**Visit note: university makers' club, sampling rover**

The club wants a small solar-powered wheeled rover that carries gas sensors around a site, samples the air and reports by radio. Students will build two a year, use them for teaching and show them at outdoor fairs.

What they asked for:

- **Transport:** it rides in a trailer bay 1.3 m long, 1.1 m wide and 0.6 m high, with the panel down. Two people lift it, so 45 kg at most without instruments.
- **Payload:** 2 kg of extra instruments inside the body.
- **Ground:** grass, gravel and dry asphalt. It must climb 15°, turn on the spot, and go up and down a 50 mm kerb met squarely. A speed of 0.15 m/s is enough.
- **Power:** it stands alone for days and samples for ten minutes in every hour. They count on four hours of good sun a day. For the low winter sun the panel must tilt at least 35° from level. The rover may turn itself to help.
- **Sensors:** four gas sensors in the open air. Students must be able to rewire them without soldering and without opening the body.
- **Safety:** at fairs it runs behind a rope. It still needs a stop button on the outside, and it must not start again when that button is released.
- **Looks:** a flat surface at the front for the club's name, readable by people standing.
- **Upkeep:** students repair it with hand tools in a plain workshop. They will keep adding instruments, so the body must take new fixings without new drilling.

It is used in dry weather only. Cost matters, but this is a middle-priced product: they will pay for sound bought parts, not for special tooling.

How it is made, and by whom, is open.

**Design reasoning**

## What the ground asks

I size for 45 kg plus 2 kg of instruments: 461 N, or 115 N on each quarter.

- **15° slope:** 461 × sin 15° = 119 N, plus about 45 N of rolling resistance, gives 164 N.
- **Turn on the spot:** the wheels scrub sideways, on asphalt with friction of about 0.7. This case sets the motors.
- **50 mm kerb:** going up sets wheel size and suspension travel. Dropping off sets the pivot shafts.

## Eight wheels on four equal bogies

| Choice | Taken | Alternative | Why it loses |
|---|---|---|---|
| Suspension | four two-wheel bogies | six-wheel rocker-bogie | holds the ground better, but needs a linkage between the sides and unlike arms |
| Drive | one motor and chain a bogie | a motor in each wheel | eight motors and eight controller channels instead of four |
| Steering | sides at different speeds | steered wheels | a pivot and actuator for every wheel |
| Frame | bolted square tube | welded tube | students cannot rearrange it |

The wheels are 200 mm across and 330 mm apart in each bogie. A 50 mm kerb tilts a bogie by asin(50/330) = 8.7° and lifts its pivot by only 25 mm. Rubber buffers meet the bogie at 19°, and bolted aluminium pins end the swing at 25°.

Two springs centre each bogie. Each has a rate of 0.29 N/mm and is stretched 38 mm, so it pulls about 11 N. They steady a hanging bogie and carry no weight.

The price is that four pivots on one stiff frame cannot all follow twisted ground. One bogie may then hang light, and with it the one diagonally opposite.

## Getting 3 Nm to each pair of wheels

The wheels lie on average 305 mm ahead of or behind the middle, and 410 mm out. Turning asks at most 0.7 × 461 × 305/410 = 240 N, or 60 N a bogie. That is 6.0 Nm at the wheels and 3.0 Nm at the motor, through 17 and 34 teeth.

The gearmotor gives 3.4 Nm at 35 rpm, and 5.8 Nm at the controller's 5 A limit. Four bogies push with 272 N at rated torque, and the speed is 0.18 m/s.

The chain is ANSI 35. Its pull is 3.4 Nm / 25.9 mm = 131 N. Motor and wheels ride on the bogie and the idler sits on its pivot, so rocking leaves the chain's length alone. The motor plate slides up 15 mm to take up wear.

The chain wraps only 69° of the motor sprocket, about three teeth, so it must be kept snug.

## A shaft for the kerb

A 12 mm shaft crosses the chassis at each end and carries two bogies. Standing still, 115 N at 94 mm from the beam bends it with 10.8 Nm / 170 mm³ = 64 MPa. I estimate 460 MPa in a 50 mm drop, still to be tested. That rules out mild steel, so the shaft is quenched and tempered 42CrMo4.

Sleeves are clamped along the shaft by its end nuts, and bronze bushes in the bogie turn on them.

## A body students can keep changing

A ladder chassis carries the bogies. The open box above it stands on four rubber mounts. Both are 25.4 mm tube with holes at 25.4 mm pitch, so new instruments bolt on without drilling.

The walls are 1.5 mm and would cave in under a tight bolt. The M5 bolts that hold the frame together therefore run in 8 mm sleeves that stand on the far wall. Bolts in the spare holes have none, so they may only be tightened lightly.

The nose plate leans 37°, so the name faces people who look down on it. The sensors plug into a solderless breadboard on the left side, and a small pump blows air along them.

## Tilting in two directions

One tilt axis would mean skidding the whole rover round for every correction of heading. I use two. The deck lifts 29° about its front end, and the panel rolls 34° about the deck's left rail. Together they reach acos(cos 29° × cos 34°) = 44°.

- **Pitch ram:** about 8.5 kg at 0.37 m is 31 Nm. On the shortest lever, 129 mm, that needs 240 N.
- **Roll ram:** about 4.5 kg at 158 mm is 7.0 Nm. On 59 mm that needs 119 N.

Both rams are rated at 750 N and lock themselves. Stalled at 750 N, the roll ram would put about 180 MPa into the deck's right rail, close to yield. The driver's current limit therefore holds it to about 375 N, which halves the stress and is still over three times the 119 N it needs.

A motor-driven latch holds the deck down for driving, and a switch blocks the pitch ram until the latch is open.

## Living on 30 W

Standby takes 0.7 W × 24 h = 17 Wh. Sampling takes about 8.3 W × 4 h = 33 Wh. The 12 V 7 Ah battery holds 84 Wh.

The pump also needs the drive relay, whose coil takes about 1.6 W. Live all day, it would add 38 Wh, and the battery returns only about 80%: 88 / 0.8 = 110 Wh. So the board switches the coil off between samples, which leaves 1.6 W × 4 h = 6 Wh for it and 56 / 0.8 = 70 Wh in all. This switch sits in series with the stop relay's contact: it can cut the coil, but never restore it after a stop.

A 15 W panel would give at most 15 W × 4 h = 60 Wh, so I take a crystalline one of 30 W. It weighs about 3.4 kg, which the rams' sums include. A plain charge controller pulls it from about 17.5 V down to the battery's 12.5 V, so it gives 30 W × 12.5 / 17.5 × 4 h = 86 Wh.

That is 16 Wh to spare, or 13 Wh out of the battery. Aiming takes far less: both rams out and back use 36 W × 40 s = 0.4 Wh, and a full turn on the spot at most 240 W × 15 s = 1 Wh.

The stop button drops a relay that feeds all drives, and only a separate reset button restores them. Motor leads of 1.5 mm² run in conduit loops with slack for the swing.

## Materials and processes for two a year

At this volume nothing earns a mould or die.

| Pieces | Material | Process | What it asks of the shape |
|---|---|---|---|
| Rails, beams, posts, arms | 6063-T6 | sawn, jig-drilled | flat saw cuts, mostly one hole pitch |
| Gussets, corner and stop plates | 6061-T6 | laser, then reamed or tapped | flat outlines |
| Nose, tray, brackets, clevises | 5052-H32 | laser and bend | open folds |
| Pivot shafts | 42CrMo4 | turned, zinc plated | plain bar |
| Pivot sleeves; bushes | 303 stainless; phosphor bronze | turned | round steps |
| Wheels | 6061-T6 faces, HDPE rim, rubber belting | laser; routed; bought | flat layers |
| Motor sprocket; wheel sprocket and idler | 6061-T6; acetal | turned, teeth milled | teeth open to a cutter |
| Deck cradles, hinge blocks, rod sockets | PETG | printed | bores printed upright, or with a pointed roof |

Motors, rams, bearings, chain, panel and electrical units are bought; two circuit boards are made for the job.

## Building and mending it

1. Bolt up the chassis; add shafts, buffers and mounts.
2. Thread each bogie together from its outer side, then tension its chain.
3. Slide the bogies on, tighten the nuts and hook the springs.
4. Lower the loaded box on its mounts.
5. Pin the deck, fit the latch and rams, then hang the panel.
6. Lay the cables; connect the battery before the panel.

To take a bogie off, unplug its motor, unhook two springs and undo one nut.

## Check against the brief

| Target | Verdict |
|---|---|
| 1.3 × 1.1 × 0.6 m | met: 1,175 × 972 × 518 mm |
| 45 kg | the pieces add up to 40.6 kg, before cables, guards, brakes and the sensors' hood; to be weighed |
| 2 kg payload | in the load sums; tray to be tested |
| 0.15 m/s | met: 0.18 m/s |
| 15° slope | met on even ground: 272 N against 164 N. On twisted ground two bogies may push alone: 136 N at rated torque falls short, 232 N at the 5 A limit is enough; how long the motors bear that has to be worked out |
| Turn on the spot | 3.4 Nm against 3.0 Nm before chain loss; thin, so the same overload must cover any shortfall; to be tested |
| 50 mm kerb | travel met: 8.7° of the 25° swing; climb and drop to be tested |
| 35° tilt | met: 44° with both rams out |
| Days alone | met by the sums: 86 Wh against 70 Wh, with 13 Wh over for aiming, before driving; to be tested |
| Stop without restart | met: the stop relay holds itself in, so once dropped it waits for the reset button |
| Solderless sensors | met: all four plug into the breadboard, outside the body |
| Name | flat face met: 187 mm high, at least 270 mm wide; lettering still to be drawn and read from standing height |
| Hand tools | bolts and screws, with a vice for bushes and bearings; a student repair is still to be tried |
| New fixings | met on the frame: 5.3 mm holes every 25.4 mm; the tray has no spare holes and needs some |
| Radio reports | module drawn; range to be tested |
| Cost | not costed; parts and work must be priced before release |

Weak spots, all three open:

- The chains have no guards, so the rope at fairs matters. Each bogie needs a fixed guard that keeps fingers out of chain and sprockets, yet lets the motor plate slide. How it closes the outer side has to be worked out: only 6 mm are free between the chain and the wheel's screw heads, and the wheel's 30 mm windows let a finger through to the sprocket.
- There is no parking brake. Without power the motors are shorted, and the rover creeps on a steep slope. Each gearmotor needs a spring-applied brake that lets go only while it drives; together they must hold the 119 N of the 15° slope, and room for them beside the box has to be worked out.
- The sensors have no hood. Wind can skew their readings, so a vented one that keeps the breadboard within reach has to be worked out.

## Bare chains and free wheels

Guards and brakes are not yet in the model that follows: it still has open chains and unbraked motors. Both hold up its release, because they can hurt someone.

design.py (build123d, millimetres) builds the pieces and their assembly, and ends with product, the parts list, where each made piece names the folder of its shop programs. Part 1 of 4:

FILE: design.py
"""An eight-wheel solar rover with four sprung, chain-driven bogies and a tilting panel.

x runs to the rear, y to the far side, z up. "Out" is a distance from the middle plane y = 0.
"""
import functools
from collections import namedtuple
from math import acos, atan2, cos, degrees, dist, hypot, pi, radians, sin, sqrt, tan

from build123d import *


# ---------------------------------------------------------------- stock
PITCH = 25.4
TUBE, TUBE_WALL, TUBE_CORNER = 25.4, 1.5, 2
HALF = TUBE / 2
CHANNEL_HIGH, CHANNEL_WIDE, CHANNEL_WALL = 31, 29, 2.5
CLEAR = {3: 3.4, 4: 4.5, 5: 5.3, 6: 6.6, 8: 8.4, 10: 10.2, 12: 12.2}  # hole for each bolt
COARSE = {3: 0.5, 4: 0.7, 5: 0.8, 6: 1.0, 8: 1.25, 12: 1.75}  # pitch of each thread
PILOT = {2.9: 2.3, 3.5: 2.7, 4.2: 3.3, 4.8: 3.8}  # pilot for each tapping screw
CRUSH_D, CRUSH_WALL, CRUSH_HOLE = 8, 1.3, 8.2  # a sleeve round each bolt that crosses a tube; it goes in through the covered wall
LEAD_IN = 0.4
SIDES = (-1, 1)

# ---------------------------------------------------------------- chassis
PIVOT_X, PIVOT_Z = 12 * PITCH, 138.8
END_X = 18 * PITCH
RAIL_LONG = 2 * END_X - TUBE
RAIL_OUT, BEAM_OUT = 219.3, 303
BEAM_TOP = PIVOT_Z + HALF
PLATE_T, PLATE_EDGE = 8, 8
CHASSIS_BOLTS = [(0, RAIL_OUT), (0, BEAM_OUT), (2 * PITCH, RAIL_OUT), (2 * PITCH, BEAM_OUT)]  # from the end beam
MOUNT_X, MOUNT_D, MOUNT_HIGH, MOUNT_ACCESS_D = 14 * PITCH, 40, 20, 11
MOUNT_SLEEVE_D, MOUNT_WASHER = 10, (6.6, 22, 2)
BUFFER_X, BUFFER_D, BUFFER_HIGH, BUFFER_SQUEEZE = 2 * PITCH, 25, 20, 4
SHAFT_D, SHAFT_LONG, SHAFT_THREAD, SHAFT_CHAMFER = 12, 972, 24, 1.2
SHAFT_TUBE_D, SHAFT_TUBE_WALL = 16, 1.9
BEAM_FACE = BEAM_OUT + HALF

# ---------------------------------------------------------------- box
LOW_Z = BEAM_TOP + MOUNT_HIGH + HALF
TOP_Z = LOW_Z + 7 * PITCH
BOX_TOP, BOX_OUT, BOX_IN = TOP_Z + HALF, RAIL_OUT + HALF, RAIL_OUT - HALF
POSTS = [(-18, 1), (-13, 1), (-2, -1), (2, 1), (13, -1), (18, -1)]  # place in pitches, and the way its corner plates point
CORNER_HOLES = [(PITCH, 0), (2 * PITCH, 0), (0, PITCH), (0, 2 * PITCH)]
CROSS_Z = TOP_Z - HALF - CHANNEL_HIGH / 2
CROSS_CHANNELS = [(-360.5, -1), (-14.5, 1), (14.5, -1), (360.5, 1)]  # middle, and the way it opens
RAM_CHANNEL_X = CROSS_CHANNELS[2][0]  # it anchors the pitch ram, and is bolted right through both rails
ACCESS_D = 10
NOTCH, SPARE_BOLT_X = (-88, -6), PITCH  # the near top rail's notch, and a bolt behind it
TIE_D, TIE_THREAD = 8, 14
BLOCK_WIDE, BLOCK_LONG, BLOCK_HIGH, BLOCK_DROP, BLOCK_BORE, BLOCK_BOLT, BLOCK_WINDOW = 30, 80, 26, 34, 25, 27, 36

NOSE_T, NOSE_R = 2, 2
NOSE_TOP, NOSE_LEAN, NOSE_FOLD = (-489, 375), 37, 100
NOSE_FACE, NOSE_RETURN, NOSE_WAIST, NOSE_SHOULDER = 187, 136, 135, 210
NOSE_EAR = BOX_OUT - NOSE_R
UPPER_ROOT, LOWER_ROOT = (17, 38), (112, NOSE_RETURN)
UPPER_TAB = [(17, 4), (38, 4), (38, 11), (52, 11), (52, 78), (17, 78)]
LOWER_TAB = [(112, 4), (136, 4), (136, 14), (155, 14), (155, 47), (112, 47)]
TAB_CORNER = 5

TRAY_T, TRAY_R, TRAY_Z = 1.5, 1.5, 198
TRAY_X, TRAY_OUT, TRAY_LIP, TRAY_RELIEF = (-437, 76), 190, 14, 4
TRAY_BOLTS, TRAY_TAB_EDGE, TRAY_TAB_DROP = (-15 * PITCH, -PITCH), 15, 23
TRAY_SCREW_X = 35  # a screw from inside holds the rear end of each wide tab
TRAY_TABS = [(TRAY_BOLTS[0], 2 * TRAY_TAB_EDGE), (0, 2 * (PITCH + TRAY_TAB_EDGE))]  # middle and width; the wide one carries the battery
BATTERY, BATTERY_AT = (65, 151, 94), (12, -112)  # a 12 V 7 Ah sealed block
BATTERY_STOP, BATTERY_STOP_SCREW, BATTERY_STOP_REACH, BATTERY_PLAY = (40, 15, 2), 10, 8.5, 0.5  # an angle at each end: length, leg, wall
BEARER, BEARER_SCREW_Y = (406, 20, 1.5), 95  # an angle under the battery, from tab to tab
STRAP_T, STRAP_R, STRAP_WIDE, STRAP_FOOT, STRAP_SCREW = 2, 2, 25, 25, 50
PAD_T, PAD_SQUEEZED = 6, 4  # foam under the strap
CONTROLLER, CONTROLLER_AT, BOARD_T, BOARD_EDGE, BOARD_HOLE, STANDOFF = (130, 90), (-335, -125), 1.6, 5, 3.2, 10
CONTROLLER_HOLES = [(i * (CONTROLLER[0] / 2 - BOARD_EDGE), j * (CONTROLLER[1] / 2 - BOARD_EDGE)) for i in SIDES for j in SIDES]
SOCKET_PITCH = {"MKDS": 5.08, "XA": 2.5, "XH": 2.5, "PH": 2}  # a screw terminal, and three series of JST plugs
CONTROLLER_SOCKETS = {  # pin 1 and series of each plug
    "supply": (45, 22, "MKDS"), "stop": (48, 8, "XA"), "reset": (48, -2, "XA"), "coil": (48, -12, "XA"), "left drive": (46, -24, "XH"), "gas": (22, -37, "XH"),
    "tracker": (-58, 12, "PH"), "instruments": (-58, 24, "XH"), "right drive": (30, 37, "XH"), "actuators": (12, 37, "XH"), "radio": (-2, 37, "XH"),
    "pitch feedback": (-18, 37, "PH"), "roll feedback": (-34, 37, "PH"), "latch": (-50, 37, "PH"),
}
Module = namedtuple("Module", "long wide high terminals places sockets", defaults=[()])
MODULES = {  # bought units on the tray, each with a strip of terminals along its -y edge; sockets names the first pole of each pair that takes a connector
    "Drive controller": Module(76, 58, 18, 8, [(-175, -125), (-175, 150)], (0, 4)),
    "Actuator driver": Module(100, 58, 16, 12, [(-180, 10)], (0, 2, 4, 6)),
    "Fuse block": Module(100, 48, 30, 12, [(8, 50)]),
    "Drive fuse block": Module(44, 40, 30, 4, [(-80, -25)]),
    "Charge controller": Module(96, 66, 24, 6, [(8, 150)]),
    "Main switch": Module(36, 40, 32, 4, [(-75, -160)]),
    "Main fuse": Module(36, 26, 20, 2, [(-75, -90)]),
    "Relay": Module(44, 36, 28, 5, [(-85, 75)]),
    "Converter": Module(56, 36, 18, 6, [(-320, 10)]),
    "Radio": Module(60, 44, 14, 4, [(-340, 130)]),
}
CONNECTOR, CONNECTOR_SUNK, CONTACT_GRIP = (13.4, 6.4, 16), 8, 0.02
MODULE_BASE, MODULE_EAR, TERMINAL_PITCH, TERMINAL_DEEP, TERMINAL_HIGH = 2, 6, 7.62, 9, 12

SENSOR_PLATE, SENSOR_PLATE_AT, SENSOR_BOLT_Z = (176, 46, 5), (24, 275), LOW_Z + 4 * PITCH
# the buttons stand on a shelf at the far rear corner, clear of wheels, chains and panel
BUTTON_T, BUTTON_R, BUTTON_LONG, BUTTON_SHELF, BUTTON_LEG, BUTTON_PLATE_AT = 3, 3, 100, 48, 50, Vector(442, BOX_OUT, TOP_Z + 40)
BUTTON_BOLTS = [END_X - k * PITCH for k in range(3)]
BUTTON_D, BUTTON_BEHIND, BUTTON_AT = 22, 34, (8, 28)
RESET_D, RESET_BEHIND, RESET_AT = 12, 20, (-34, 28)
JACK_D, JACK_BEHIND, JACK_AT = 8, 13, (36, -18)  # the charging socket, under the shelf
BREADBOARD, BREADBOARD_AT, BREADBOARD_PITCH = (165, 55, 8.5), (4, 288), 2.54
# A breadboard hole is (column, row), in pitches from the middle. On each side of the groove, the five holes of a column are one contact strip.
STRIP_END, PLUS_RAIL, MINUS_RAIL = 5.5, 8.5, 9.5
GAS_COLUMNS, GAS_ROW, GAS_D, GAS_HIGH = (-16, -6, 9, 19), -1.5, 19, 14
GAS_PINS = {"signal": (-1, 3), "minus": (-1, -2), "plus": (1, -2)}  # each sensor's carrier straddles the groove, so that every pin has a strip of its own
GAS_FEEDS = {"plus": (26, PLUS_RAIL), "minus": (-28, -MINUS_RAIL), "signal ground": (-29, -MINUS_RAIL)}
GAS_SIGNALS = [(column + GAS_PINS["signal"][0], STRIP_END) for column in GAS_COLUMNS]
GAS_JUMPERS = {
    "rails": [((0, PLUS_RAIL), (0, -PLUS_RAIL))],
    **{pole: [((column + GAS_PINS[pole][0], -rail), (column + GAS_PINS[pole][0], -STRIP_END)) for column in GAS_COLUMNS] for pole, rail in (("plus", PLUS_RAIL), ("minus", MINUS_RAIL))},
}

# ---------------------------------------------------------------- bogie, measured from its pivot
WHEEL_D, WHEEL_X = 200, 6.5 * PITCH
WHEEL_Z = WHEEL_D / 2 - PIVOT_Z
SWING = 25  # the buffers take the last 6 degrees
ARM_SLOPE, ARM_TIP = 24, 14
ARM_LONG = WHEEL_X / cos(radians(ARM_SLOPE))
ARM_BOLTS, ARM_APEX_BOLT = (3 * PITCH, 5 * PITCH), 171.5
GUSSET_T, GUSSET_IN, GUSSET_OUT = 3, 367, 461  # the inboard face of each gusset
GUSSET_OUTLINE = [(108, -32), (108, -4), (25.4, 36), (25.4, 77)]
BRIDGE_X, BRIDGE_Z, BRIDGE_SPACER_D = HALF, 65, 8
CAP_LONG, CAP_HIGH, CAP_WALL, CAP_CORNER = 50.8, 32, 2, 5
BUSH_BORE, BUSH_D, BUSH_LONG, BUSH_FLANGE_D, BUSH_FLANGE = 16, 20, 6, 25, 2
RUN, FLOAT, PRESS = 0.1, 0.3, 0.06  # running clearance before a bush is pressed in, end float, interference
COLLAR_D, COLLAR_T = 22, 4
IDLER_COLLAR_D, IDLER_COLLAR_T, SLEEVE_LEAD = 18, 3, 0.2
MOTOR_Z, GEARBOX, GEARBOX_LONG, GEARBOX_OUT = 107, 38, 55, 365
MOTOR_CAN, MOTOR_SHAFT, MOTOR_SHAFT_LONG = 57, 12, 32
MOTOR_SCREWS = [(i * HALF, out) for i in SIDES for out in (318, 350)]
KEY, KEY_LONG, KEY_SUNK = 4, 12, 2.5  # DIN 6885
# The motor plate's forks slide between gusset and bracket. Raised all the way, it takes up 19.5 mm of chain: two links, which can then come out.
SLIDE_T, SLIDE_R, SLIDE_DEEP, SLIDE_DOWN, SLIDE_UP, SLIDE_TOP = 3, 3, 58, 1.5, 15, MOTOR_Z - GEARBOX / 2
SADDLE_T, SADDLE_R, SADDLE_LONG, SADDLE_CORNER = 4, 4, 50.8, 3
SADDLE_TOP, SADDLE_FOOT, ANCHOR_OUT = 81, 53, 297
STRIKER_WIDE, STRIKER_LONG, STRIKER_SHOULDER = 30, 21.5, 6  # two feet on the bracket; at full swing one lies flat on its buffer
STOP_PIN_D, STOP_PIN_AT, STOP_PIN_GAP, STOP_BOLT = 10, 4 * PITCH, 1.3, PITCH  # a pin in each inner arm lands in a plate on the beam
SPRING_OUT, SPRING_D, SPRING_WIRE, SPRING_COILS, SPRING_FREE = 321.5, 11, 1.2, 66, 100
SPRING_LOW, SPRING_HIGH = (6 * PITCH, 30.5), (15, 69)
SPRING_POST_D, SPRING_POST_LONG, SPRING_GROOVE_D, SPRING_GROOVE = 8, 30, 5, 2
SPRING_LONG = dist(SPRING_LOW, SPRING_HIGH) - SPRING_GROOVE_D
ANCHOR_T, ANCHOR_HIGH, ANCHOR_DEEP = 3, 28, 21

CHAIN_PITCH, ROLLER_D, CHAIN_INSIDE, LINK_T, LINK_HIGH, CHAIN_OUT = 9.525, 5.08, 4.8, 1.3, 8.6, 381.5  # ANSI 35
TOOTH_WIDE, TOOTH_SEAT, TOOTH_RISE = 4.3, 2.6, 3.6
MOTOR_TEETH, WHEEL_TEETH, IDLER_TEETH = 17, 34, 18
TEETH_OUT = CHAIN_OUT - TOOTH_WIDE / 2
PINION_LONG, PINION_NECK_D, PINION_NECK, PINION_D = 18, 40, 5, 48
IDLER_LONG, IDLER_D = 18, 44
WHEEL_BEARING, IDLER_BEARING = (10, 26, 8, 15.1), (15, 28, 7, 19.2)  # 6000 and 6902: bore, outside, width, inner ring
HUB_SEAT, IDLER_SEAT = WHEEL_BEARING[1] - 0.01, IDLER_BEARING[1] - 0.08  # a light press in aluminium, tighter in acetal
IDLER_LIP, IDLER_LIP_D, CIRCLIP_T, CIRCLIP_GROOVE = 1.5, 24, 1.2, (29.4, 1.3)  # DIN 472, 28
IDLER_OUT = TEETH_OUT + IDLER_LIP  # inboard face of the idler's bearing

FACE_D, FACE_T, FACE_OUT = 191, 1.5, 424
TREAD_WIDE, TREAD_RIBS, TREAD_GROOVE = 25, 80, (3, 1.8)
TREAD_SEAM, TREAD_GAP = 7 * 360 / TREAD_RIBS, 0.4  # the tread is a strip of belting, pulled round the rim between the faces
TREAD_SEAT, TREAD_SEAT_D, TREAD_PAD = 3, 7.5, 14  # a sunk screw holds each end on a pad of the rim
RIM_D, RIM_BORE, RIM_BOSS, RIM_CIRCLE, RIM_SCREWS, RIM_SCREW_HOLE = 184, 174, 6.5, 84, 6, 3.8
WINDOW_D, WINDOW_CIRCLE, WINDOWS, SPARE_D, SPARE_CIRCLES = 30, 60, 8, 3.5, (57, 33)
HUB_D, HUB_PILOT, HUB_BORE, HUB_CIRCLE, HUB_SCREWS, HUB_NOSE = 52, 32, 22, 21, 4, 3.5
HUB_FLANGE, HUB_NECK_D = 5, 33
RIM_OUT = FACE_OUT - FACE_T - TREAD_WIDE
HUB_TAIL = RIM_OUT - TEETH_OUT
HUB_LONG = HUB_TAIL + TREAD_WIDE + HUB_NOSE
SPROCKET_LONG = HUB_TAIL - FACE_T
AXLE_SPACER_D = 14
AXLE_SPACERS = {"inner": TEETH_OUT - GUSSET_IN, "middle": HUB_LONG - 2 * WHEEL_BEARING[2], "outer": GUSSET_OUT - TUBE - TEETH_OUT - HUB_LONG}

# ---------------------------------------------------------------- deck and panel
DECK_Z, DECK_OUT, PIN_X, DECK_TIE_X = 387, 157.5, 14 * PITCH, 17 * PITCH
DECK_TOP, DECK_IN = DECK_Z + HALF, DECK_OUT - HALF
PLUG_FLANGE, PLUG_LONG, HEAD_ACCESS_D = 2, 20, 14
PIN_D, PIN_WALL, PIN_PLAY = 12, 1.8, 0.4
CRADLE_LONG, CRADLE_HIGH, CRADLE_FLOOR, CRADLE_LOBE, REST_LOBE, CRADLE_MOUTH = 80, 19, 11, 12, 9, 9.5
LOOSE = 0.6  # end float between sawn, bent and printed pieces
PIN_ROOT = DECK_IN + TUBE_WALL  # a pin passes the rail's outer wall and bears on its inner one
PIN_LONG = BOX_OUT + CRADLE_LOBE + LOOSE - PIN_ROOT
LUG_T, LUG_FLOOR, LUG_BOLT, LUG_HIGH, LUG_END = 12, 8, 2 * PITCH, 34, 10
LATCH_X, LATCH_OUT, LATCH_D, LATCH_LONG, LATCH_SHAFT, LATCH_FLAT, LATCH_SCREW, LATCH_TURN = -2 * PITCH, 196, 36, 64, 6, 2.5, 14, 90
HOLDER_NOSE, HOLDER_LONG = 24, BOX_OUT - LATCH_OUT  # inboard and outboard of the motor's face
HOLDER_WALL, HOLDER_R, HOLDER_FLOOR, HOLDER_END_R, HOLDER_TAPER = 3, 26, 7, 21.5, 0.6
HOLDER_SCREWS = (-81, CROSS_CHANNELS[1][0])
LATCH_PIN_D, LATCH_PIN_LONG = 10, 34  # in line with the motor, so that its pull cannot turn the cam
CAM_D, CAM_OUT, CAM_LONG, CAM_SLOT, CAM_SLOT_DEEP, CAM_SCREW_Z, CAM_PLAY = 21.5, 171.5, 21, 12, 10, 15.5, 0.4
CAM_SCREW_ANGLE = 90 + LATCH_TURN / 2
PROBE_D, PROBE_LONG, PROBE_AT = 4, 27, (14.3, 9.3, CAM_OUT + CAM_SCREW_Z - LATCH_OUT)  # a proximity switch faces the rim of the cam screw's head, 0.4 away, when the latch is fully open
PINCH_SCREW, PINCH_Z, HOLDER_VENT = 6.5, 31.5, (8, 11)  # a screw in the holder's side steadies the motor
BOSS_X, BOSS_D, BOSS_LONG, BOSS_FLOOR = -4 * PITCH, 32, 13, 3
TRACKER, TRACKER_AT = (74, 76), (-325, -31)
TRACKER_SOCKETS = {"controller": (-22, -12, "PH"), "panel": (14, -30, "XH"), "charge": (-8, -30, "XH")}  # pin 1 and series of each plug
TRACKER_HOLES = [(-PIN_X, -62), (-PIN_X, -24), (-295, 0)]

ROD_D, ROD_Z, ROD_X, ROD_PLAY, ROD_CHAMFER = 10, 419, (-226, 282), 0.5, 1
ROD_HIGH = ROD_Z - DECK_TOP
PANEL, PANEL_X, PANEL_Z = (907, 315, 24), 30.5, 493.7
PANEL_WALL, PANEL_LIP, PANEL_FLANGE, PANEL_CAP, PANEL_GLASS = 1.5, 8, 22, 31, 3.2
PANEL_GROOVE_Z, PANEL_GROOVE = 11, 1.2  # the flute round its frame
CARRIER_X, CARRIER_HIGH = (-229, 239), 12.7
CARRIER_Z = PANEL_Z - CARRIER_HIGH
PANEL_CHANNELS = [(-172.5, -1), (3.5, -1), (176.5, 1)]
EAR_T, EAR_R, EAR_FOOT, EAR_WIDE, EAR_END, EAR_BOLTS = 3, 3, 30, 54, 10, (131, 113)
EAR_DROP = CARRIER_Z - CHANNEL_HIGH - ROD_Z
EAR_BACK = CHANNEL_WIDE / 2 + EAR_T  # from the bolts to the ear's outer face
EAR_X = [x + way * EAR_BACK for x, way in PANEL_CHANNELS]
SPOOL_LONG, SPOOL_D, SPOOL_NECK_D, SPOOL_NECK = 38, 35, 14, 23
SPIGOT_D, SPIGOT, SPIGOT_PLAY = 16, 3, 0.4  # each hinge block carries its spool until the rod is in
HINGE_WIDE, HINGE_FRONT, HINGE_REAR, HINGE_SCREW, FOOT_T = TUBE, 76, 44, 10, 5
SOCKET_LONG, SOCKET_FOOT, SOCKET_D = 42, 8, 34
CLAMP_WIDE, CLAMP_T, CLAMP_BOSS_D, CLAMP_BOSS, SLEEVE_D, SLEEVE_LONG = 26, 10, 17, 8, 28, 41
REAR_FLOAT = 1.5  # the front bracket alone locates the panel lengthwise
FRONT_BLOCK_X = EAR_X[0] + EAR_T + LOOSE + SPOOL_LONG + HINGE_FRONT / 2
REAR_BLOCK_X = EAR_X[2] - EAR_T - REAR_FLOAT - SPOOL_LONG - HINGE_REAR / 2
SOCKET_X = (EAR_X[0] - LOOSE, EAR_X[2] + REAR_FLOAT)
REST_LONG, REST_SCREW = 24, 19
REST_X = (PANEL_CHANNELS[0][0], PANEL_CHANNELS[2][0])

# the two rams and their clevises
CLEVIS_T, CLEVIS_R, CLEVIS_INSIDE, CLEVIS_PIN, CLEVIS_END, CLEVIS_BOLT = 2.5, 2.5, 34.5, 20, 8, 7.5
RAM_PIN, RAM_BAR_T = (6, 40), PLATE_T  # an ISO 7379 shoulder screw
RAM_RESERVE = 3  # stroke left when deck and panel lie on their rests; the controller learns that place
PITCH_RAM_Y, ROLL_RAM_X, PITCH_STROKE, ROLL_STROKE, RAM_ROD_D = -50, -90, 150, 50, 20
PITCH_BASE = Vector(CHANNEL_WIDE + CLEVIS_PIN, PITCH_RAM_Y, CROSS_Z)
PITCH_EYE = Vector(PIN_X - HALF - CLEVIS_PIN, PITCH_RAM_Y, DECK_Z)
ROLL_BASE = Vector(ROLL_RAM_X, DECK_IN - CLEVIS_PIN, DECK_Z)
ROLL_EYE = Vector(ROLL_RAM_X, -72, CARRIER_Z - RAM_BAR_T - CLEVIS_PIN)

FROM_ZERO = (Align.CENTER, Align.CENTER, Align.MIN)
TO_ZERO = (Align.CENTER, Align.CENTER, Align.MAX)
UP, DOWN, NEAR, FAR, FRONT, REAR = (0, 0, 1), (0, 0, -1), (0, -1, 0), (0, 1, 0), (-1, 0, 0), (1, 0, 0)


# ================================================================ features
Drilled = namedtuple("Drilled", "at way d depth tapped", defaults=[False])
Profile = namedtuple("Profile", "long holes wide high wall corner", defaults=[TUBE, TUBE, TUBE_WALL, TUBE_CORNER])


def facing(at, way, spin=0):
    """A place whose z axis points along way."""
    across = REAR if abs(Vector(way).normalized().X) < 0.9 else FAR
    return Plane(at, x_dir=across, z_dir=way).location * Rot(0, 0, spin)


def polar(radius, angle):
    return radius * cos(radians(angle)), radius * sin(radians(angle))


def drill(holes):
    """Cuts a list of holes into the part being built."""
    for d, depth in sorted({(h.d, h.depth) for h in holes}):
        with Locations(*[facing(h.at, h.way) for h in holes if (h.d, h.depth) == (d, depth)]):
            Cylinder(d / 2, depth, align=FROM_ZERO, mode=Mode.SUBTRACT)


def turned(points):
    """Revolves a half section, given as (radius, z), into the part being built."""
    with BuildSketch(Plane.XZ) as section:
        with BuildLine():
            Polyline(*points, close=True)
        make_face()
    revolve(section.sketch, Axis.Z)


def outline(points, radii=None):
    """A polygon; radii gives the radius at each corner that is rounded, by its number."""
    with BuildSketch(mode=Mode.PRIVATE) as shape:
        with BuildLine():
            Polyline(*points, close=True)
        make_face()
        for k, radius in (radii or {}).items():
            fillet(shape.vertices().sort_by_distance((*points[k], 0))[0], radius)
    face = shape.face()
    return face if face.normal_at().Z > 0 else -face


def mirrored(half):
    return [*half, *[(-x, y) for x, y in reversed(half)]]


def u_section(inside, legs, t, r):
    """A bent U whose back lies on y = 0; legs gives the height of the left and of the right leg."""
    a, b = inside / 2, inside / 2 + t
    return outline([(-b, 0), (b, 0), (b, legs[1]), (a, legs[1]), (a, t), (-a, t), (-a, legs[0]), (-b, legs[0])], {0: r + t, 1: r + t, 4: r, 5: r})


def bend_section(t, r, angle=90):
    """A bend that leaves the end of a sheet, which lies between y = 0 and t, at x = 0."""
    spot = lambda radius, a: (radius * sin(radians(a)), r + t - radius * cos(radians(a)))
    with BuildSketch(mode=Mode.PRIVATE) as shape:
        with BuildLine():
            for radius in (r, r + t):
                ThreePointArc(spot(radius, 0), spot(radius, angle / 2), spot(radius, angle))
            for a in (0, angle):
                Line(spot(r, a), spot(r + t, a))
        make_face()
    return shape.face()


# ================================================================ sawn and drilled tube
def grid(reach, without=()):
    return [k * PITCH for k in range(-reach, reach + 1) if all(abs(k * PITCH - x) > 9 for x in without)]


def across(xs, d=CLEAR[5]):
    return [Drilled((x, -HALF, 0), FAR, d, TUBE) for x in xs]


def through(xs, d=CLEAR[5], high=TUBE):
    return [Drilled((x, 0, high / 2), DOWN, d, high) for x in xs]


def one_wall(xs, d, side=UP):
    return [Drilled(tuple(Vector(x, 0, 0) + Vector(side) * HALF), tuple(-v for v in side), d, 4) for x in xs]


def both(*xs):
    return [i * x for x in xs for i in SIDES]


CRADLE_SCREWS = both(PIN_X - PITCH, PIN_X + PITCH)
CROSS_SCREWS = [x for x, _ in CROSS_CHANNELS]
HINGE_SCREWS = [x + i * (long / 2 - HINGE_SCREW) for x, long in ((FRONT_BLOCK_X, HINGE_FRONT), (REAR_BLOCK_X, HINGE_REAR)) for i in SIDES]
SOCKET_SCREWS = [x + way * k for x, way in zip(SOCKET_X, SIDES) for k in (-SOCKET_FOOT, SOCKET_LONG + SOCKET_FOOT)]
REST_SCREWS = [x + i * REST_SCREW for x in REST_X for i in SIDES]
CARRIER_MIDDLE = sum(CARRIER_X) / 2
CARRIER_SCREWS = [x for x, _ in PANEL_CHANNELS] + [ROLL_RAM_X]
CROSS_TUBE_LONG, SPINE_LONG = 2 * (DECK_IN - PLUG_FLANGE), 2 * (PIN_X - HALF - PLUG_FLANGE)
PLATE_BOLTS = sorted({k * PITCH + way * u for k, way in POSTS for u, _ in CORNER_HOLES if u})
CHASSIS_BOLT_X, ANCHOR_X = END_X - 2 * PITCH, PIVOT_X - SPRING_LOW[0]
BUFFER_BOLTS, STOP_BOLTS = (both(PIVOT_X - x, PIVOT_X + x) for x in (BUFFER_X, STOP_BOLT))
LUG_BOLTS = both(PIN_X - LUG_BOLT, PIN_X + LUG_BOLT)
beam_holes = across(both(PIVOT_X), SHAFT_TUBE_D + 0.2) + one_wall(both(CHASSIS_BOLT_X), CRUSH_HOLE, DOWN)
top_holes = across(grid(17)) + one_wall(CRADLE_SCREWS, PILOT[4.2])
deck_holes = across(both(PIN_X), CLEAR[8])
roll_bolts = [ROLL_RAM_X + i * CLEVIS_BOLT for i in SIDES]
pitch_bolts = [PITCH_RAM_Y + i * CLEVIS_BOLT for i in SIDES]


def mount_holes(d, side):
    return through(both(MOUNT_X), CLEAR[6]) + one_wall(both(MOUNT_X), d, side)


def channel_holes(bolted, without=()):
    """In a top rail: a sleeved bolt for the ram's channel, and a pilot for each of the others."""
    return through([bolted], CLEAR[4]) + one_wall([bolted], CRUSH_HOLE, DOWN) + one_wall([x for x in CROSS_SCREWS if x not in (bolted, *without)], PILOT[4.2], DOWN)


def post_holes(count):
    spots = [(k - (count - 1) / 2) * PITCH for k in range(count)]
    return across(spots) + one_wall(spots, CRUSH_HOLE, FAR)


def deck_rail_holes(inboard, outboard):
    return one_wall(both(PIN_X), CLEAR[12], outboard) + one_wall(LUG_BOLTS, CRUSH_HOLE, outboard) + one_wall(both(DECK_TIE_X), TIE_D + 0.2, inboard)


TUBES = {  # each lies along x, about its middle, as on the near side, but the rest rail as on the far side
    "outer_beam": Profile(RAIL_LONG, beam_holes + through(grid(17, both(PIVOT_X))) + across(both(PITCH), 8) + across(STOP_BOLTS)
                          + one_wall(STOP_BOLTS, CRUSH_HOLE, NEAR) + one_wall(BUFFER_BOLTS + both(ANCHOR_X), CRUSH_HOLE)),
    "inner_beam": Profile(RAIL_LONG, beam_holes + through(grid(17, both(PIVOT_X, MOUNT_X))) + mount_holes(MOUNT_ACCESS_D, DOWN)),
    "end_beam": Profile(2 * BEAM_FACE, through(grid(7) + both(RAIL_OUT, BEAM_OUT)) + one_wall(both(RAIL_OUT, BEAM_OUT), CRUSH_HOLE, DOWN)),
    "bottom_rail": Profile(RAIL_LONG, across(grid(17)) + through(grid(17, both(MOUNT_X))) + mount_holes(MOUNT_SLEEVE_D + 0.2, UP)
                           + one_wall(PLATE_BOLTS + both(*TRAY_BOLTS), CRUSH_HOLE, FAR) + one_wall(both(TRAY_SCREW_X), PILOT[4.2], FAR)),
    "top_rail": Profile(RAIL_LONG, top_holes + one_wall(PLATE_BOLTS, CRUSH_HOLE, FAR) + channel_holes(-RAM_CHANNEL_X)),
    "notched_rail": Profile(RAIL_LONG, [h for h in top_holes if not NOTCH[0] < h.at[0] < NOTCH[1] + 9] + one_wall([x for x in [*PLATE_BOLTS, SPARE_BOLT_X] if not -5 * PITCH < x < 0], CRUSH_HOLE, FAR)
                            + channel_holes(RAM_CHANNEL_X, HOLDER_SCREWS) + one_wall(HOLDER_SCREWS, CLEAR[4], DOWN)),
    "corner_post": Profile(8 * PITCH, post_holes(8)),
    "post": Profile(6 * PITCH, post_holes(6)),
    "hinge_rail": Profile(RAIL_LONG, deck_holes + across(grid(17, both(PIN_X))) + deck_rail_holes(FAR, NEAR) + one_wall([BOSS_X], CRUSH_HOLE, NEAR)
                          + one_wall([LATCH_X], CLEAR[10], NEAR) + one_wall(HINGE_SCREWS + SOCKET_SCREWS, PILOT[4.2])),
    "rest_rail": Profile(RAIL_LONG, deck_holes + across(grid(17, both(PIN_X) + roll_bolts) + roll_bolts) + deck_rail_holes(NEAR, FAR)
                         + one_wall(roll_bolts, CRUSH_HOLE, NEAR) + one_wall(REST_SCREWS, PILOT[4.2])),
    "front_cross_tube": Profile(CROSS_TUBE_LONG, across([0], CLEAR[8]) + one_wall([0], HEAD_ACCESS_D, FAR) + one_wall([y for _, y in TRACKER_HOLES[:2]], PILOT[2.9])),
    "rear_cross_tube": Profile(CROSS_TUBE_LONG, across([0], CLEAR[8]) + one_wall([0], HEAD_ACCESS_D, NEAR) + across(pitch_bolts) + one_wall(pitch_bolts, CRUSH_HOLE, FAR)),
    "spine": Profile(SPINE_LONG, one_wall([TRACKER_HOLES[2][0]], PILOT[2.9])),
    "carrier_rail": Profile(CARRIER_X[1] - CARRIER_X[0], through([x - CARRIER_MIDDLE for x in CARRIER_SCREWS], high=CARRIER_HIGH), high=CARRIER_HIGH),
    "bridge_cap": Profile(CAP_LONG, across(both(BRIDGE_X)) + one_wall(both(BRIDGE_X), BRIDGE_SPACER_D + 0.2, FAR), TUBE, CAP_HIGH, CAP_WALL, CAP_CORNER),
}
ARMS = {  # by its side of the pivot, seen from outside; the sleeves go in under the gusset
    side: Profile(ARM_LONG, across([0, STOP_PIN_AT], CLEAR[10]) + across([PITCH, 2 * PITCH, *ARM_BOLTS, ARM_APEX_BOLT]) + one_wall([PITCH, 2 * PITCH], 7)
                  + one_wall([*ARM_BOLTS, ARM_APEX_BOLT], CRUSH_HOLE, (0, side, 0))) for side in SIDES
}


def flange_holes(xs, d, side):
    return [Drilled((x, 0, side * CHANNEL_HIGH / 2), (0, 0, -side), d, 5) for x in xs]


CHANNELS = {  # each lies along x and opens toward +y
    "cross_channel": Profile(2 * BOX_OUT, flange_holes(both(RAIL_OUT), CLEAR[4], 1) + flange_holes(both(RAIL_OUT), ACCESS_D, -1)
                             + [Drilled((x, -CHANNEL_WIDE / 2, 0), FAR, CLEAR[5], 5) for x in pitch_bolts]),
    "panel_channel": Profile(PANEL[1], flange_holes(both(DECK_IN), CLEAR[5], 1) + flange_holes(both(DECK_IN), ACCESS_D, -1) + flange_holes(both(*EAR_BOLTS), CLEAR[5], -1)),
}
BATTERY_ENDS = [BATTERY_AT[1] + j * (BATTERY[1] / 2 + BATTERY_PLAY) for j in SIDES]
BATTERY_STOP_SCREWS = [(BATTERY_AT[0] + x, y + j * BATTERY_STOP_REACH) for y, j in zip(BATTERY_ENDS, SIDES) for x in both(BATTERY_STOP_SCREW)]
BEARER_SCREWS = [*BATTERY_STOP_SCREWS[::2], *[(BATTERY_STOP_SCREWS[0][0], y) for y in (BEARER_SCREW_Y, -BATTERY_STOP_SCREWS[0][1])]]


def angle_profile(size, xs, reach, d):
    long, leg, wall = size
    return Profile(long, [Drilled((x, reach, 0), UP, d, wall) for x in xs], leg, leg, wall)


ANGLES = {  # each lies along x, with its corner on that axis and its holes in the leg that lies on z = 0
    "battery_stop": angle_profile(BATTERY_STOP, both(BATTERY_STOP_SCREW), BATTERY_STOP_REACH, CLEAR[4]),
    "tray_bearer": angle_profile(BEARER, [-y for _, y in BEARER_SCREWS], BATTERY_STOP_SCREW, PILOT[4.2]),
}
Spacer = namedtuple("Spacer", "d wall long")
SPACERS = {  # round tube, each standing on z = 0
    "shaft_tube": Spacer(SHAFT_TUBE_D, SHAFT_TUBE_WALL, 2 * BEAM_FACE),  # through all four beams, so that the shaft's nuts clamp solid metal
    "bridge_spacer": Spacer(BRIDGE_SPACER_D, 1.3, GUSSET_OUT - CAP_WALL - GUSSET_IN - GUSSET_T),
    "crush_sleeve": Spacer(CRUSH_D, CRUSH_WALL, TUBE - TUBE_WALL),
    "mount_sleeve": Spacer(MOUNT_SLEEVE_D, 1.7, TUBE - TUBE_WALL),  # round each rubber mount's upper bolt
    "axle_sleeve": Spacer(AXLE_SPACER_D, 1.9, TUBE - 2 * TUBE_WALL),  # inside each arm, round the axle bolt; faced to suit the tube
    "deck_pin": Spacer(PIN_D, PIN_WALL, PIN_LONG),
    "board_spacer": Spacer(6, 1.4, STANDOFF),
    **{f"{name}_axle_spacer": Spacer(AXLE_SPACER_D, 1.9, long) for name, long in AXLE_SPACERS.items()},
}


def tube_section(p):
    with BuildSketch(Plane.YZ, mode=Mode.PRIVATE) as section:
        RectangleRounded(p.wide, p.high, p.corner)
        RectangleRounded(p.wide - 2 * p.wall, p.high - 2 * p.wall, p.corner - p.wall, mode=Mode.SUBTRACT)
    return section.sketch


def tube(p):
    with BuildPart() as part:
        extrude(tube_section(p), p.long / 2, both=True)
        drill(p.holes)
    return part.part


def channel(p):
    with BuildPart() as part:
        with BuildSketch(Plane.YZ):
            Rectangle(CHANNEL_WIDE, CHANNEL_HIGH)
            with Locations((CHANNEL_WALL, 0)):
                Rectangle(CHANNEL_WIDE, CHANNEL_HIGH - 2 * CHANNEL_WALL, mode=Mode.SUBTRACT)
        extrude(amount=p.long / 2, both=True)
        drill(p.holes)
    return part.part


def angle_bar(p):
    with BuildPart() as part:
        extrude(Plane.YZ * outline([(0, 0), (p.wide, 0), (p.wide, p.wall), (p.wall, p.wall), (p.wall, p.high), (0, p.high)]), p.long / 2, both=True)
        drill(p.holes)
    return part.part


def spacer(s):
    with BuildPart() as part:
        with BuildSketch():
            Circle(s.d / 2)
            Circle(s.d / 2 - s.wall, mode=Mode.SUBTRACT)
        extrude(amount=s.long)
    return part.part


def make_outer_beam():
    return tube(TUBES["outer_beam"])


def make_inner_beam():
    return tube(TUBES["inner_beam"])


def make_end_beam():
    return tube(TUBES["end_beam"])


def make_bottom_rail():
    return tube(TUBES["bottom_rail"])


def make_top_rail():
    return tube(TUBES["top_rail"])


def make_corner_post():
    return tube(TUBES["corner_post"])


def make_post():
    return tube(TUBES["post"])


def make_hinge_rail():
    return tube(TUBES["hinge_rail"])


def make_rest_rail():
    return tube(TUBES["rest_rail"])


def make_front_cross_tube():
    return tube(TUBES["front_cross_tube"])


def make_rear_cross_tube():
    return tube(TUBES["rear_cross_tube"])


def make_spine():
    return tube(TUBES["spine"])


def make_carrier_rail():
    return tube(TUBES["carrier_rail"])


def make_bridge_cap():
    return tube(TUBES["bridge_cap"])


def make_cross_channel():
    return channel(CHANNELS["cross_channel"])


def make_panel_channel():
    return channel(CHANNELS["panel_channel"])


def make_battery_stop():
    return angle_bar(ANGLES["battery_stop"])


def make_tray_bearer():
    return angle_bar(ANGLES["tray_bearer"])


def make_shaft_tube():
    return spacer(SPACERS["shaft_tube"])


def make_bridge_spacer():
    return spacer(SPACERS["bridge_spacer"])


def make_crush_sleeve():
    return spacer(SPACERS["crush_sleeve"])


def make_mount_sleeve():
    return spacer(SPACERS["mount_sleeve"])


def make_axle_sleeve():
    return spacer(SPACERS["axle_sleeve"])


def make_deck_pin():
    return spacer(SPACERS["deck_pin"])


def make_board_spacer():
    return spacer(SPACERS["board_spacer"])


def make_inner_axle_spacer():
    return spacer(SPACERS["inner_axle_spacer"])


def make_middle_axle_spacer():
    return spacer(SPACERS["middle_axle_spacer"])


def make_outer_axle_spacer():
    return spacer(SPACERS["outer_axle_spacer"])


def make_notched_rail():
    """The near top rail; the latch motor's holder sits on the floor of its notch."""
    p = TUBES["notched_rail"]
    with BuildPart() as part:
        extrude(tube_section(p), p.long / 2, both=True)
        with Locations((sum(NOTCH) / 2, 0, TUBE_WALL - HALF)):
            Box(NOTCH[1] - NOTCH[0], 2 * TUBE, TUBE, align=FROM_ZERO, mode=Mode.SUBTRACT)
        drill(p.holes)
    return part.part


def arm(p):
    """From the axle at the origin up to a mitre over the pivot."""
    with BuildPart() as part:
        extrude(Pos(-ARM_TIP, 0, 0) * tube_section(p), ARM_TIP + ARM_LONG + HALF)
        split(bisect_by=Plane((ARM_LONG, 0, 0), z_dir=(cos(radians(ARM_SLOPE)), 0, -sin(radians(ARM_SLOPE)))), keep=Keep.BOTTOM)
        drill(p.holes)
    return part.part


def make_left_arm():
    return arm(ARMS[-1])


def make_right_arm():
    return arm(ARMS[1])


def make_hinge_rod():
    long = ROD_X[1] - ROD_X[0]
    with BuildPart() as part:
        Cylinder(ROD_D / 2, long, align=FROM_ZERO)
        chamfer(part.edges().filter_by(GeomType.CIRCLE), ROD_CHAMFER)
    return part.part


# ================================================================ plate and sheet
CORNER_TAPS = [Drilled((x, y, PLATE_T), DOWN, 5, PLATE_T, True) for x, y in CORNER_HOLES]
CORNER_DRILLS = CORNER_TAPS + [Drilled((0, 0, PLATE_T), DOWN, CLEAR[5], PLATE_T)]
CHASSIS_TAPS = [Drilled((x - PITCH, out - (RAIL_OUT + BEAM_OUT) / 2, PLATE_T), DOWN, 5, PLATE_T, True) for x, out in CHASSIS_BOLTS]
SENSOR_TAPS = [Drilled((x - SENSOR_PLATE_AT[0], SENSOR_BOLT_Z - SENSOR_PLATE_AT[1], SENSOR_PLATE[2]), DOWN, 4, SENSOR_PLATE[2], True) for x in both(2 * PITCH)]
STOP_TAPS = [Drilled((x, 0, PLATE_T), DOWN, 5, PLATE_T, True) for x in both(STOP_BOLT)]
RAM_BAR_HOLES = [Drilled((*p, RAM_BAR_T), DOWN, CLEAR[5], RAM_BAR_T) for p in [*[(x, 0) for x in both(DECK_IN)], *[(ROLL_EYE.Y, y) for y in both(CLEVIS_BOLT)]]]


def corner_plate_outline():
    back, end = -PLATE_EDGE, 2 * PITCH + PLATE_EDGE
    return outline([(back, back), (end, back), (end, HALF), (HALF, HALF), (HALF, end), (back, end)], {0: 3, 1: 3, 2: 3, 3: 20, 4: 3, 5: 3})


def chassis_plate_outline():
    with BuildSketch(mode=Mode.PRIVATE) as shape:
        for edge, mode in ((PLATE_EDGE, Mode.ADD), (-PLATE_EDGE, Mode.SUBTRACT)):
            RectangleRounded(2 * PITCH + 2 * edge, BEAM_OUT - RAIL_OUT + 2 * edge, PLATE_EDGE, mode=mode)
    return shape.face()


def ram_bar_outline():
    with BuildSketch(mode=Mode.PRIVATE) as shape:
        RectangleRounded(PANEL[1], TUBE + 2, 3)
    return shape.face()


def sensor_plate_outline():
    with BuildSketch(mode=Mode.PRIVATE) as shape:
        RectangleRounded(*SENSOR_PLATE[:2], 3)
    return shape.face()


def plate(face, t, holes=()):
    with BuildPart() as part:
        extrude(face, t, dir=UP)
        drill(holes)
    return part.part


def make_corner_plate():
    return plate(corner_plate_outline(), PLATE_T, CORNER_DRILLS)


def make_chassis_plate():
    return plate(chassis_plate_outline(), PLATE_T, CHASSIS_TAPS)


def make_sensor_plate():
    return plate(sensor_plate_outline(), SENSOR_PLATE[2], SENSOR_TAPS)


def leaf(long, root, end, holes):
    """One side of a folded angle, from y = root at the bend to y = end; holes are ((x, y), diameter)."""
    with BuildSketch(mode=Mode.PRIVATE) as shape:
        add(outline(mirrored([(long / 2, root), (long / 2, end)]), {1: 4, 2: 4}))
        for spot, d in holes:
            with Locations(spot):
                Circle(d / 2, mode=Mode.SUBTRACT)
    return shape.face()


def folded_angle(shelf, leg, t, r):
    """Its outer corner is the x axis: the shelf runs to +y, and the leg, drawn as x and z, hangs down."""
    with BuildPart() as part:
        extrude(shelf, t, dir=DOWN)
        extrude(Plane((0, t + r, 0), x_dir=NEAR, z_dir=REAR) * bend_section(t, r), shelf.bounding_box().size.X / 2, both=True)
        extrude(Plane.XZ * leg, t, dir=FAR)
    return part.part


def button_plate_leaves():
    bend = BUTTON_T + BUTTON_R
    bolts = [((x - BUTTON_PLATE_AT.X, TOP_Z - BUTTON_PLATE_AT.Z), CLEAR[5]) for x in BUTTON_BOLTS]
    shelf = leaf(BUTTON_LONG, bend, BUTTON_SHELF, [(BUTTON_AT, BUTTON_D + 0.4), (RESET_AT, RESET_D + 0.3)])  # IEC 60947-5-1, size 22
    return shelf, leaf(BUTTON_LONG, -bend, -BUTTON_LEG, [*bolts, (JACK_AT, JACK_D + 0.3)])


def make_button_plate():
    return folded_angle(*button_plate_leaves(), BUTTON_T, BUTTON_R)


def make_ram_bar():
    return plate(ram_bar_outline(), RAM_BAR_T, RAM_BAR_HOLES)


def on_arm(along, side):
    """A point of an arm's centre line, as x and z from the pivot."""
    run, rise = polar(along, ARM_SLOPE)
    return side * (WHEEL_X - run), WHEEL_Z + rise


def gusset_outline():
    with BuildSketch(mode=Mode.PRIVATE) as shape:
        add(outline(mirrored(GUSSET_OUTLINE), dict.fromkeys(range(8), 3)))
        with Locations(*[on_arm(s, i) for s in (*ARM_BOLTS, STOP_PIN_AT, ARM_APEX_BOLT) for i in SIDES], *[(x, BRIDGE_Z) for x in both(BRIDGE_X)]):
            Circle(CLEAR[5] / 2, mode=Mode.SUBTRACT)
    return shape.face()


def stop_plate_outline():
    """Two jaws, each with a seat where its pin lies at full swing."""
    pin = Vector(on_arm(STOP_PIN_AT, 1)).rotate(Axis.Z, -SWING)
    out = pin.normalized()
    jaw = lambda along, below: tuple(pin + out * along + out.rotate(Axis.Z, -90) * below)[:2]
    half = [(12, -HALF), jaw(-18, 19), jaw(9, 13), jaw(9, 3), jaw(-11, 3), (STOP_BOLT + PLATE_EDGE, HALF - 1)]
    with BuildSketch(mode=Mode.PRIVATE) as shape:
        add(outline(mirrored(half), dict.fromkeys(range(2 * len(half)), 2)))
        Circle(SHAFT_D / 2 + 0.3, mode=Mode.SUBTRACT)
        with Locations(*[(x, pin.Y) for x in both(pin.X)]):
            Circle(STOP_PIN_D / 2, mode=Mode.SUBTRACT)
    return shape.face()


def make_stop_plate():
    return plate(stop_plate_outline(), PLATE_T, STOP_TAPS)


BUSH_SEAT = Drilled((0, 0, 0), UP, BUSH_D, GUSSET_T)


def make_gusset():
    return plate(gusset_outline(), GUSSET_T, [BUSH_SEAT])


def wheel_face_outline():
    with BuildSketch(mode=Mode.PRIVATE) as shape:
        Circle(FACE_D / 2)
        Circle(HUB_PILOT / 2 + 0.1, mode=Mode.SUBTRACT)
        for radius, count, start, d in ((WINDOW_CIRCLE, WINDOWS, 0, WINDOW_D), (SPARE_CIRCLES[0], WINDOWS, 180 / WINDOWS, SPARE_D), (SPARE_CIRCLES[1], WINDOWS, 0, SPARE_D),
                                        (RIM_CIRCLE, RIM_SCREWS, 0, RIM_SCREW_HOLE), (HUB_CIRCLE, HUB_SCREWS, 0, CLEAR[4])):
            with PolarLocations(radius, count, start):
                Circle(d / 2, mode=Mode.SUBTRACT)
    return shape.face()


def make_wheel_face():
    return plate(wheel_face_outline(), FACE_T)

def tread_screws(radius, d, deep):
    """One rib to each side of the seam."""
    angles = [TREAD_SEAM + i * 360 / TREAD_RIBS for i in SIDES]
    return [Drilled((*polar(radius, a), TREAD_WIDE / 2), (*polar(-1, a), 0), d, deep) for a in angles]


def make_tread():
    wide, deep = TREAD_GROOVE
    thick = (WHEEL_D - RIM_D) / 2
    with BuildPart() as part:
        with BuildSketch():
            Circle(WHEEL_D / 2)
            Circle(RIM_D / 2, mode=Mode.SUBTRACT)
            with PolarLocations(WHEEL_D / 2 - deep + wide * 0.65, TREAD_RIBS):
                Circle(wide * 0.65, mode=Mode.SUBTRACT)
            Rectangle(WHEEL_D, TREAD_GAP, rotation=TREAD_SEAM, align=(Align.MIN, Align.CENTER), mode=Mode.SUBTRACT)
        extrude(amount=TREAD_WIDE)
        drill(tread_screws(WHEEL_D / 2, RIM_SCREW_HOLE, thick + 1) + tread_screws(WHEEL_D / 2, TREAD_SEAT_D, thick - TREAD_SEAT))
    return part.part


def motor_plate_leaves():
    """The forks' ends follow the arms, and rest on them when the chain is slack."""
    bend, half = SLIDE_T + SLIDE_R, SADDLE_LONG / 2
    apex = on_arm(ARM_LONG, 1)[1] + HALF / cos(radians(ARM_SLOPE)) + SLIDE_DOWN - SLIDE_TOP
    corner = apex - half * tan(radians(ARM_SLOPE))
    with BuildSketch(mode=Mode.PRIVATE) as leg:
        add(outline([(-half, -bend), (-half, corner), (0, apex), (half, corner), (half, -bend)], {1: 2, 2: 5, 3: 2}))
        with Locations(*[(x, BRIDGE_Z - SLIDE_TOP - SLIDE_UP) for x in both(BRIDGE_X)]):
            SlotCenterToCenter(2 * (SLIDE_UP + SLIDE_DOWN), CLEAR[5] + 0.2, rotation=90, mode=Mode.SUBTRACT)
    return leaf(SADDLE_LONG, bend, SLIDE_DEEP, [((x, GUSSET_IN - out), CLEAR[4]) for x, out in MOTOR_SCREWS]), leg.face()


def make_motor_plate():
    return folded_angle(*motor_plate_leaves(), SLIDE_T, SLIDE_R)


SADDLE_BEND = SADDLE_T + SADDLE_R
SADDLE_INSIDE = GUSSET_IN - SLIDE_T - SADDLE_T - ANCHOR_OUT
SADDLE_OUT = ANCHOR_OUT + SADDLE_INSIDE / 2
SADDLE_HOLES = [Drilled((x, j * (SADDLE_INSIDE / 2 + SADDLE_T), SADDLE_TOP - z), (0, -j, 0), CLEAR[5], SADDLE_T)
                for j, (reach, z) in zip(SIDES, (SPRING_HIGH, (BRIDGE_X, BRIDGE_Z))) for x in both(reach)]


def on_wing(along, up=0):
    """A point of the bracket's spring leg, as x and depth under its back; measured at full swing from the middle of a foot's bend."""
    spot = Vector(BUFFER_X + along, HALF + BUFFER_HIGH - BUFFER_SQUEEZE + SADDLE_BEND + up).rotate(Axis.Z, SWING)
    return spot.X, SADDLE_TOP - spot.Y


def motor_bracket_legs():
    """The spring leg with its two wings, and the bolted leg; each as x and depth under the back."""
    half = STRIKER_WIDE / 2
    wings = outline(mirrored([(SADDLE_LONG / 2, SADDLE_BEND), on_wing(half, STRIKER_SHOULDER), on_wing(half), on_wing(-half)]), {1: SADDLE_CORNER, 6: SADDLE_CORNER})
    return wings, leaf(SADDLE_LONG, SADDLE_BEND, SADDLE_TOP - SADDLE_FOOT, [])


def make_motor_bracket():
    """A U, drawn on its back: the -y leg carries the springs and the feet that strike the buffers, the +y leg clamps the motor plate."""
    outside, (x, deep) = SADDLE_INSIDE / 2 + SADDLE_T, on_wing(0)
    with BuildPart() as part:
        Box(SADDLE_LONG, SADDLE_INSIDE - 2 * SADDLE_R, SADDLE_T, align=FROM_ZERO)
        for j, leg in zip(SIDES, motor_bracket_legs()):
            extrude(Plane((0, j * (outside - SADDLE_BEND), 0), x_dir=(0, j, 0), z_dir=(j, 0, 0)) * bend_section(SADDLE_T, SADDLE_R), SADDLE_LONG / 2, both=True)
            extrude(Plane.XZ.offset(-j * outside) * leg, SADDLE_T, dir=(0, -j, 0))
        for i in SIDES:
            down = Vector(i * sin(radians(SWING)), 0, cos(radians(SWING)))
            foot = Plane((i * x, -outside, deep), x_dir=down, z_dir=down.cross(Vector(FAR)))
            extrude(foot * bend_section(SADDLE_T, SADDLE_R), STRIKER_WIDE / 2, both=True)
            extrude(foot * outline([(SADDLE_R, SADDLE_BEND), (SADDLE_BEND, SADDLE_BEND), (SADDLE_BEND, STRIKER_LONG), (SADDLE_R, STRIKER_LONG)]), STRIKER_WIDE / 2, both=True)
        drill(SADDLE_HOLES)
    return part.part


CLEVIS_BASE_HOLES = [Drilled((0, y, 0), UP, CLEAR[5], CLEVIS_T) for y in both(CLEVIS_BOLT)]
CLEVIS_PIN_HOLE = Drilled((0, -CLEVIS_INSIDE / 2 - CLEVIS_T, CLEVIS_PIN), FAR, 6.1, CLEVIS_INSIDE + 2 * CLEVIS_T)


def make_clevis():
    """Its pin lies along y."""
    high = CLEVIS_PIN + CLEVIS_END
    with BuildPart() as part:
        extrude(Plane.YZ * u_section(CLEVIS_INSIDE, (high, high), CLEVIS_T, CLEVIS_R), HALF, both=True)
        fillet(part.edges().filter_by(Axis.Y).group_by(Axis.Z)[-1], CLEVIS_END + 2)
        drill([*CLEVIS_BASE_HOLES, CLEVIS_PIN_HOLE])
    return part.part


EAR_EYE = Drilled((0, 0, 0), REAR, CLEAR[ROD_D], EAR_T)


def ear_outline():
    """The leg of a hinge bracket, as y and z from the rod."""
    top = EAR_DROP - EAR_T - EAR_R
    return outline([(-EAR_END, -EAR_END), (EAR_END, -EAR_END), (EAR_WIDE, top - 10), (EAR_WIDE, top), (-EAR_END, top)], {0: EAR_END - 1, 1: 12, 2: 3})


def hinge_bracket(hand):
    """The rod lies along x; the leg's outer face is x = 0, and the foot points along hand."""
    bend = EAR_T + EAR_R
    with BuildPart() as part:
        extrude(Plane.YZ * ear_outline(), EAR_T, dir=REAR)
        extrude(Plane((0, -EAR_END, EAR_DROP - bend), x_dir=UP, z_dir=FAR) * bend_section(EAR_T, EAR_R), EAR_END + EAR_WIDE, dir=FAR)
        with Locations((bend, -EAR_END, EAR_DROP - EAR_T)):
            Box(EAR_FOOT - bend, EAR_END + EAR_WIDE, EAR_T, align=Align.MIN)
        drill([EAR_EYE] + [Drilled((EAR_BACK, DECK_OUT - out, EAR_DROP), DOWN, CLEAR[5], EAR_T) for out in EAR_BOLTS])
        if hand < 0:
            mirror(about=Plane.YZ, mode=Mode.REPLACE)
    return part.part


def make_hinge_bracket():
    return hinge_bracket(1)


def make_rear_hinge_bracket():
    return hinge_bracket(-1)


NOSE_PLANE = Plane((NOSE_TOP[0], 0, NOSE_TOP[1]), x_dir=(-sin(radians(NOSE_LEAN)), 0, -cos(radians(NOSE_LEAN))), z_dir=(cos(radians(NOSE_LEAN)), 0, -sin(radians(NOSE_LEAN))))
RETURN_PLANE = Plane(Pos(NOSE_FACE, 0, NOSE_R + NOSE_T) * Rot(0, -NOSE_FOLD, 0) * Pos(0, 0, -NOSE_R - NOSE_T))
NOSE_BOLTS = (TOP_Z - 2 * PITCH, LOW_Z)
UPPER_BOLT = NOSE_PLANE.to_local_coords(Vector(-END_X, 0, NOSE_BOLTS[0]))
LOWER_BOLT = RETURN_PLANE.to_local_coords(NOSE_PLANE.to_local_coords(Vector(-END_X, 0, NOSE_BOLTS[1])))
NOSE_FACE_HALF = [(0, NOSE_EAR), (UPPER_ROOT[1], NOSE_EAR), (UPPER_ROOT[1], NOSE_SHOULDER), (NOSE_FACE, NOSE_WAIST)]
NOSE_CORNERS = {0: 5, 7: 5}
NOSE_RETURN_HALF = [(0, NOSE_WAIST), (LOWER_ROOT[0], NOSE_EAR), (NOSE_RETURN, NOSE_EAR)]


def nose_panel_outline(half, radii=None):
    return outline([*half, *[(x, -y) for x, y in reversed(half)]], radii)


def nose_tab_outline(points, bolt):
    with BuildSketch(mode=Mode.PRIVATE) as shape:
        add(outline(points, dict.fromkeys((3, 4, 5), TAB_CORNER)))
        with Locations((bolt.X, bolt.Z)):
            Circle(CLEAR[6] / 2, mode=Mode.SUBTRACT)
    return shape.face()


def make_nose_plate():
    """Its face lies on z = 0, x running down from the top edge; the return and four tabs fold up. Lettering is left off."""
    with BuildPart() as part:
        for plane, half, radii, root, tab, bolt in ((Plane.XY, NOSE_FACE_HALF, NOSE_CORNERS, UPPER_ROOT, UPPER_TAB, UPPER_BOLT),
                                                    (RETURN_PLANE, NOSE_RETURN_HALF, None, LOWER_ROOT, LOWER_TAB, LOWER_BOLT)):
            at = plane.location
            extrude(at * nose_panel_outline(half, radii), NOSE_T, dir=plane.z_dir)
            for i in SIDES:
                extrude(at * Plane((sum(root) / 2, i * NOSE_EAR, 0), x_dir=(0, i, 0), z_dir=(i, 0, 0)).location * bend_section(NOSE_T, NOSE_R), (root[1] - root[0]) / 2, both=True)
                extrude(at * Pos(0, i * (BOX_OUT + NOSE_T / 2), 0) * Plane.XZ.location * nose_tab_outline(tab, bolt), NOSE_T / 2, both=True)
        extrude(Pos(NOSE_FACE, 0, 0) * Plane.XZ.location * bend_section(NOSE_T, NOSE_R, NOSE_FOLD), NOSE_WAIST, both=True)
    return part.part


def module_screws(m):
    return [(x + i * (m.long / 2 + MODULE_EAR), y) for x, y in m.places for i in SIDES]


STRAP_SCREWS = [(BATTERY_AT[0] + i * STRAP_SCREW, BATTERY_AT[1]) for i in SIDES]
STANDOFFS = [(CONTROLLER_AT[0] + x, CONTROLLER_AT[1] + y) for x, y in CONTROLLER_HOLES]
TRAY_HOLES = [(p, PILOT[4.2]) for p in STRAP_SCREWS + BATTERY_STOP_SCREWS[1::2]] + [(p, CLEAR[4]) for p in BEARER_SCREWS]
TRAY_HOLES += [(p, PILOT[2.9]) for m in MODULES.values() for p in module_screws(m)]
TRAY_TAB_HOLES = [*[(x, CLEAR[6]) for x in TRAY_BOLTS], (TRAY_SCREW_X, CLEAR[4])]
STANDOFF_SEATS = [Drilled((*p, 0), DOWN, 4.2, TRAY_T) for p in STANDOFFS]
TRAY_BEND = TRAY_T + TRAY_R
TRAY_SIDE_LIP_X, TRAY_SIDE_LIP = sum(TRAY_BOLTS) / 2, TRAY_BOLTS[1] - TRAY_BOLTS[0] - 2 * (TRAY_TAB_EDGE + TRAY_RELIEF)


def tray_floor_outline():
    with BuildSketch(mode=Mode.PRIVATE) as shape:
        with Locations((sum(TRAY_X) / 2, 0)):
            Rectangle(TRAY_X[1] - TRAY_X[0], 2 * TRAY_OUT)
        for x, wide in TRAY_TABS:
            with Locations((x, 0)):
                Rectangle(wide, 2 * (BOX_IN - TRAY_BEND))
        for spot, d in TRAY_HOLES:
            with Locations(spot):
                Circle(d / 2, mode=Mode.SUBTRACT)
    return shape.face()
